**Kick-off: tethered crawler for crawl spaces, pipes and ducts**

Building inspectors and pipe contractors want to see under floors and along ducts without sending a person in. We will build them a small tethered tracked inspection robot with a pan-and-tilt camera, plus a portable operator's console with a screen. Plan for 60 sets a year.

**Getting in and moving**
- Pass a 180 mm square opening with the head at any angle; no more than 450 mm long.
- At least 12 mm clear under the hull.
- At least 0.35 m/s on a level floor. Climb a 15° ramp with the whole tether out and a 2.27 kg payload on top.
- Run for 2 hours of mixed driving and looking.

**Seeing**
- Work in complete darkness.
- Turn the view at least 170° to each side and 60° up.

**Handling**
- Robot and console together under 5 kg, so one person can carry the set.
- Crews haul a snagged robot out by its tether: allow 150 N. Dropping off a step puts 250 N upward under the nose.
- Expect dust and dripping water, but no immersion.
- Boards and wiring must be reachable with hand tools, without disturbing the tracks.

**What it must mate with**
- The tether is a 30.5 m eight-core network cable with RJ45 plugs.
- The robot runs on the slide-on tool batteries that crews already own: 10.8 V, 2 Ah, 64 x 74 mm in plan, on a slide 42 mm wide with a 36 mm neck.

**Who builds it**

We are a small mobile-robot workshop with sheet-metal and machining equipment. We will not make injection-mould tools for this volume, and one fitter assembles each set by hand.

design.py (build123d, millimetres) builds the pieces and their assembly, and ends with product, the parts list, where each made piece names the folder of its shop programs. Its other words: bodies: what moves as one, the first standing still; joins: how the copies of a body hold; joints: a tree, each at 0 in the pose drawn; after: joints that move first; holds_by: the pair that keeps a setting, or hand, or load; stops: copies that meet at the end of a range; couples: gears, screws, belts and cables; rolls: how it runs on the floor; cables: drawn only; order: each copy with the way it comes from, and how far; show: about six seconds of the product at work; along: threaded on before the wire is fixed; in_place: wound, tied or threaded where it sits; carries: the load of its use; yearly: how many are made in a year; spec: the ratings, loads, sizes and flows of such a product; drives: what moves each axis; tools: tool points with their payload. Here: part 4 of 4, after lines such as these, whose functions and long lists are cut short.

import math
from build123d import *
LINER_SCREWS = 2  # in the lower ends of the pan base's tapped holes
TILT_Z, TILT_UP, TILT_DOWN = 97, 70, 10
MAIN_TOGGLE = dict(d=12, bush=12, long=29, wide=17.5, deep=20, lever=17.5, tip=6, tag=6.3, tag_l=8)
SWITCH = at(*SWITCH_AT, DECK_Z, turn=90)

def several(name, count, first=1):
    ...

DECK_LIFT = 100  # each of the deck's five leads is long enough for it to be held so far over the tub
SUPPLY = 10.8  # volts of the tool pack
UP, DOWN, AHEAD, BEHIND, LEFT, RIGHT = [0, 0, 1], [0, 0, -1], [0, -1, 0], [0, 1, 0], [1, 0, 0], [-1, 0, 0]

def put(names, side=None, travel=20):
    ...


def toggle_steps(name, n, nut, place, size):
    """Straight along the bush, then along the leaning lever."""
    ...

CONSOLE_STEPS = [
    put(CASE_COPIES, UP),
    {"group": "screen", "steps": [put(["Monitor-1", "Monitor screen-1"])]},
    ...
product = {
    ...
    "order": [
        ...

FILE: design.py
        {"group": "cradle", "steps": [  # lamps and tilt servo are plugged into the head board on the bench
            put("Cradle-1"), put("Pivot insert-1", RIGHT), *[put([f"{piece}-{n}" for piece in ("LED lamp", "Lamp bezel", "Lamp lens")], AHEAD) for n in (1, 2)], put(several("Lamp nut", 2), BEHIND),
            put("@clip", UP), put("Head board-1", DOWN, 35), put(several("Camera clip screw", 2), DOWN, 35), put(several("Foot screw", 2), DOWN), put(several("Lock nut", 2), UP),
            put(["Tilt servo-1", "Tilt servo output-1"], DOWN, 30), put(several("Tilt servo screw", 2), RIGHT, 45), put("Servo horn-1", LEFT)]},
        {"group": "deck", "steps": [
            put("Deck-1"), put(several("Clinch nut", 2, 5), DOWN), put("@pan bearings", DOWN), put(several("Base screw", 4), UP),
            put("Pan spindle-1", UP), put("Circlip-1", DOWN), put(["Slip ring body-1", "Slip ring rotor-1"], UP, 25),
            put("Servo mount-1", DOWN), put(["Pan servo-1", "Pan servo output-1"], DOWN, 25), put(several("Servo screw", 4), UP), put(several("Servo nut", 4), DOWN, 30),
            put("Spindle liner-1", DOWN), put(several("Liner screw", LINER_SCREWS), DOWN), {"put": ["Cable tie-1"], "in_place": "tied"},
            put("Servo gear-1", UP), put("Washer-1", UP), put("Gear screw-1", UP),  # with the servo run to the middle of its five turns
            *toggle_steps("Main switch", 1, "Panel nut-1", SWITCH, MAIN_TOGGLE),
            put("@hood", UP), put(several("Hood screw", 2), UP, 35), put("@pedestal", UP), put(several("Pedestal screw", 2), DOWN),
            put("@tail", DOWN, 30), put(several("Cover screw", 2), DOWN, 30),
            # The loom and the pan servo's lead are laid in the nose's spout
            put("@nose", DOWN, 45), put(several("Nose screw", 6), UP),
            put("@yoke", UP), put(several("Yoke screw", 4), UP, 50),
            put("Clip screw-1", RIGHT), put("Cable clip-1", LEFT, 8), put("Clip nut-1", LEFT, 8),  # the clip is opened round the loom's sleeve
            put("@cradle", UP, 40), put("Horn screw-1", LEFT), put(several("Cheek screw", 4), LEFT), put("Pivot screw-1", RIGHT),
            {"put": ["Cable tie-2"], "in_place": "tied"},  # it lies ready in the arm's slots, and is drawn tight from the front with the head tilted up
            put(["Camera-1", "Camera lens-1", "Camera plug-1"], UP)]},  # loom and camera are plugged in from behind
        # The wired deck is held over the open tub, its five plugs go into the boards, and it is lowered
        put("@deck", UP, DECK_LIFT), put(several("Tie screw", 2), BEHIND), put(several("Tie screw", 2, 3), AHEAD), put(several("Deck screw", 4), UP),
        put(["Battery cover-1", "Battery base-1", "Battery latch-1"], BEHIND, 50),
        *CONSOLE_STEPS,
    ],
    "show": [
        {"light": True, "seconds": 0.4}, {"move": {"roll": 150}, "seconds": 1.2}, {"move": {"pan": -110, "tilt": 30}, "seconds": 1.1},
        {"move": {"pan": 120, "tilt": TILT_UP}, "seconds": 1.8}, {"move": {"pan": 0, "tilt": -TILT_DOWN}, "seconds": 1.1}, {"move": {"roll": 0, "tilt": 0}, "seconds": 1.1},
    ],
    "spec": {"grams": 2270 + 2000, "volts": SUPPLY, "watts": 10, "run_hours": 2,
             "loads": [{"on": "Tether anchor-1", "newtons": 150, "way": BEHIND},  # hauling a snagged robot free
                       {"on": "Skid-1", "newtons": 250, "way": UP}]},  # driving off a step
}
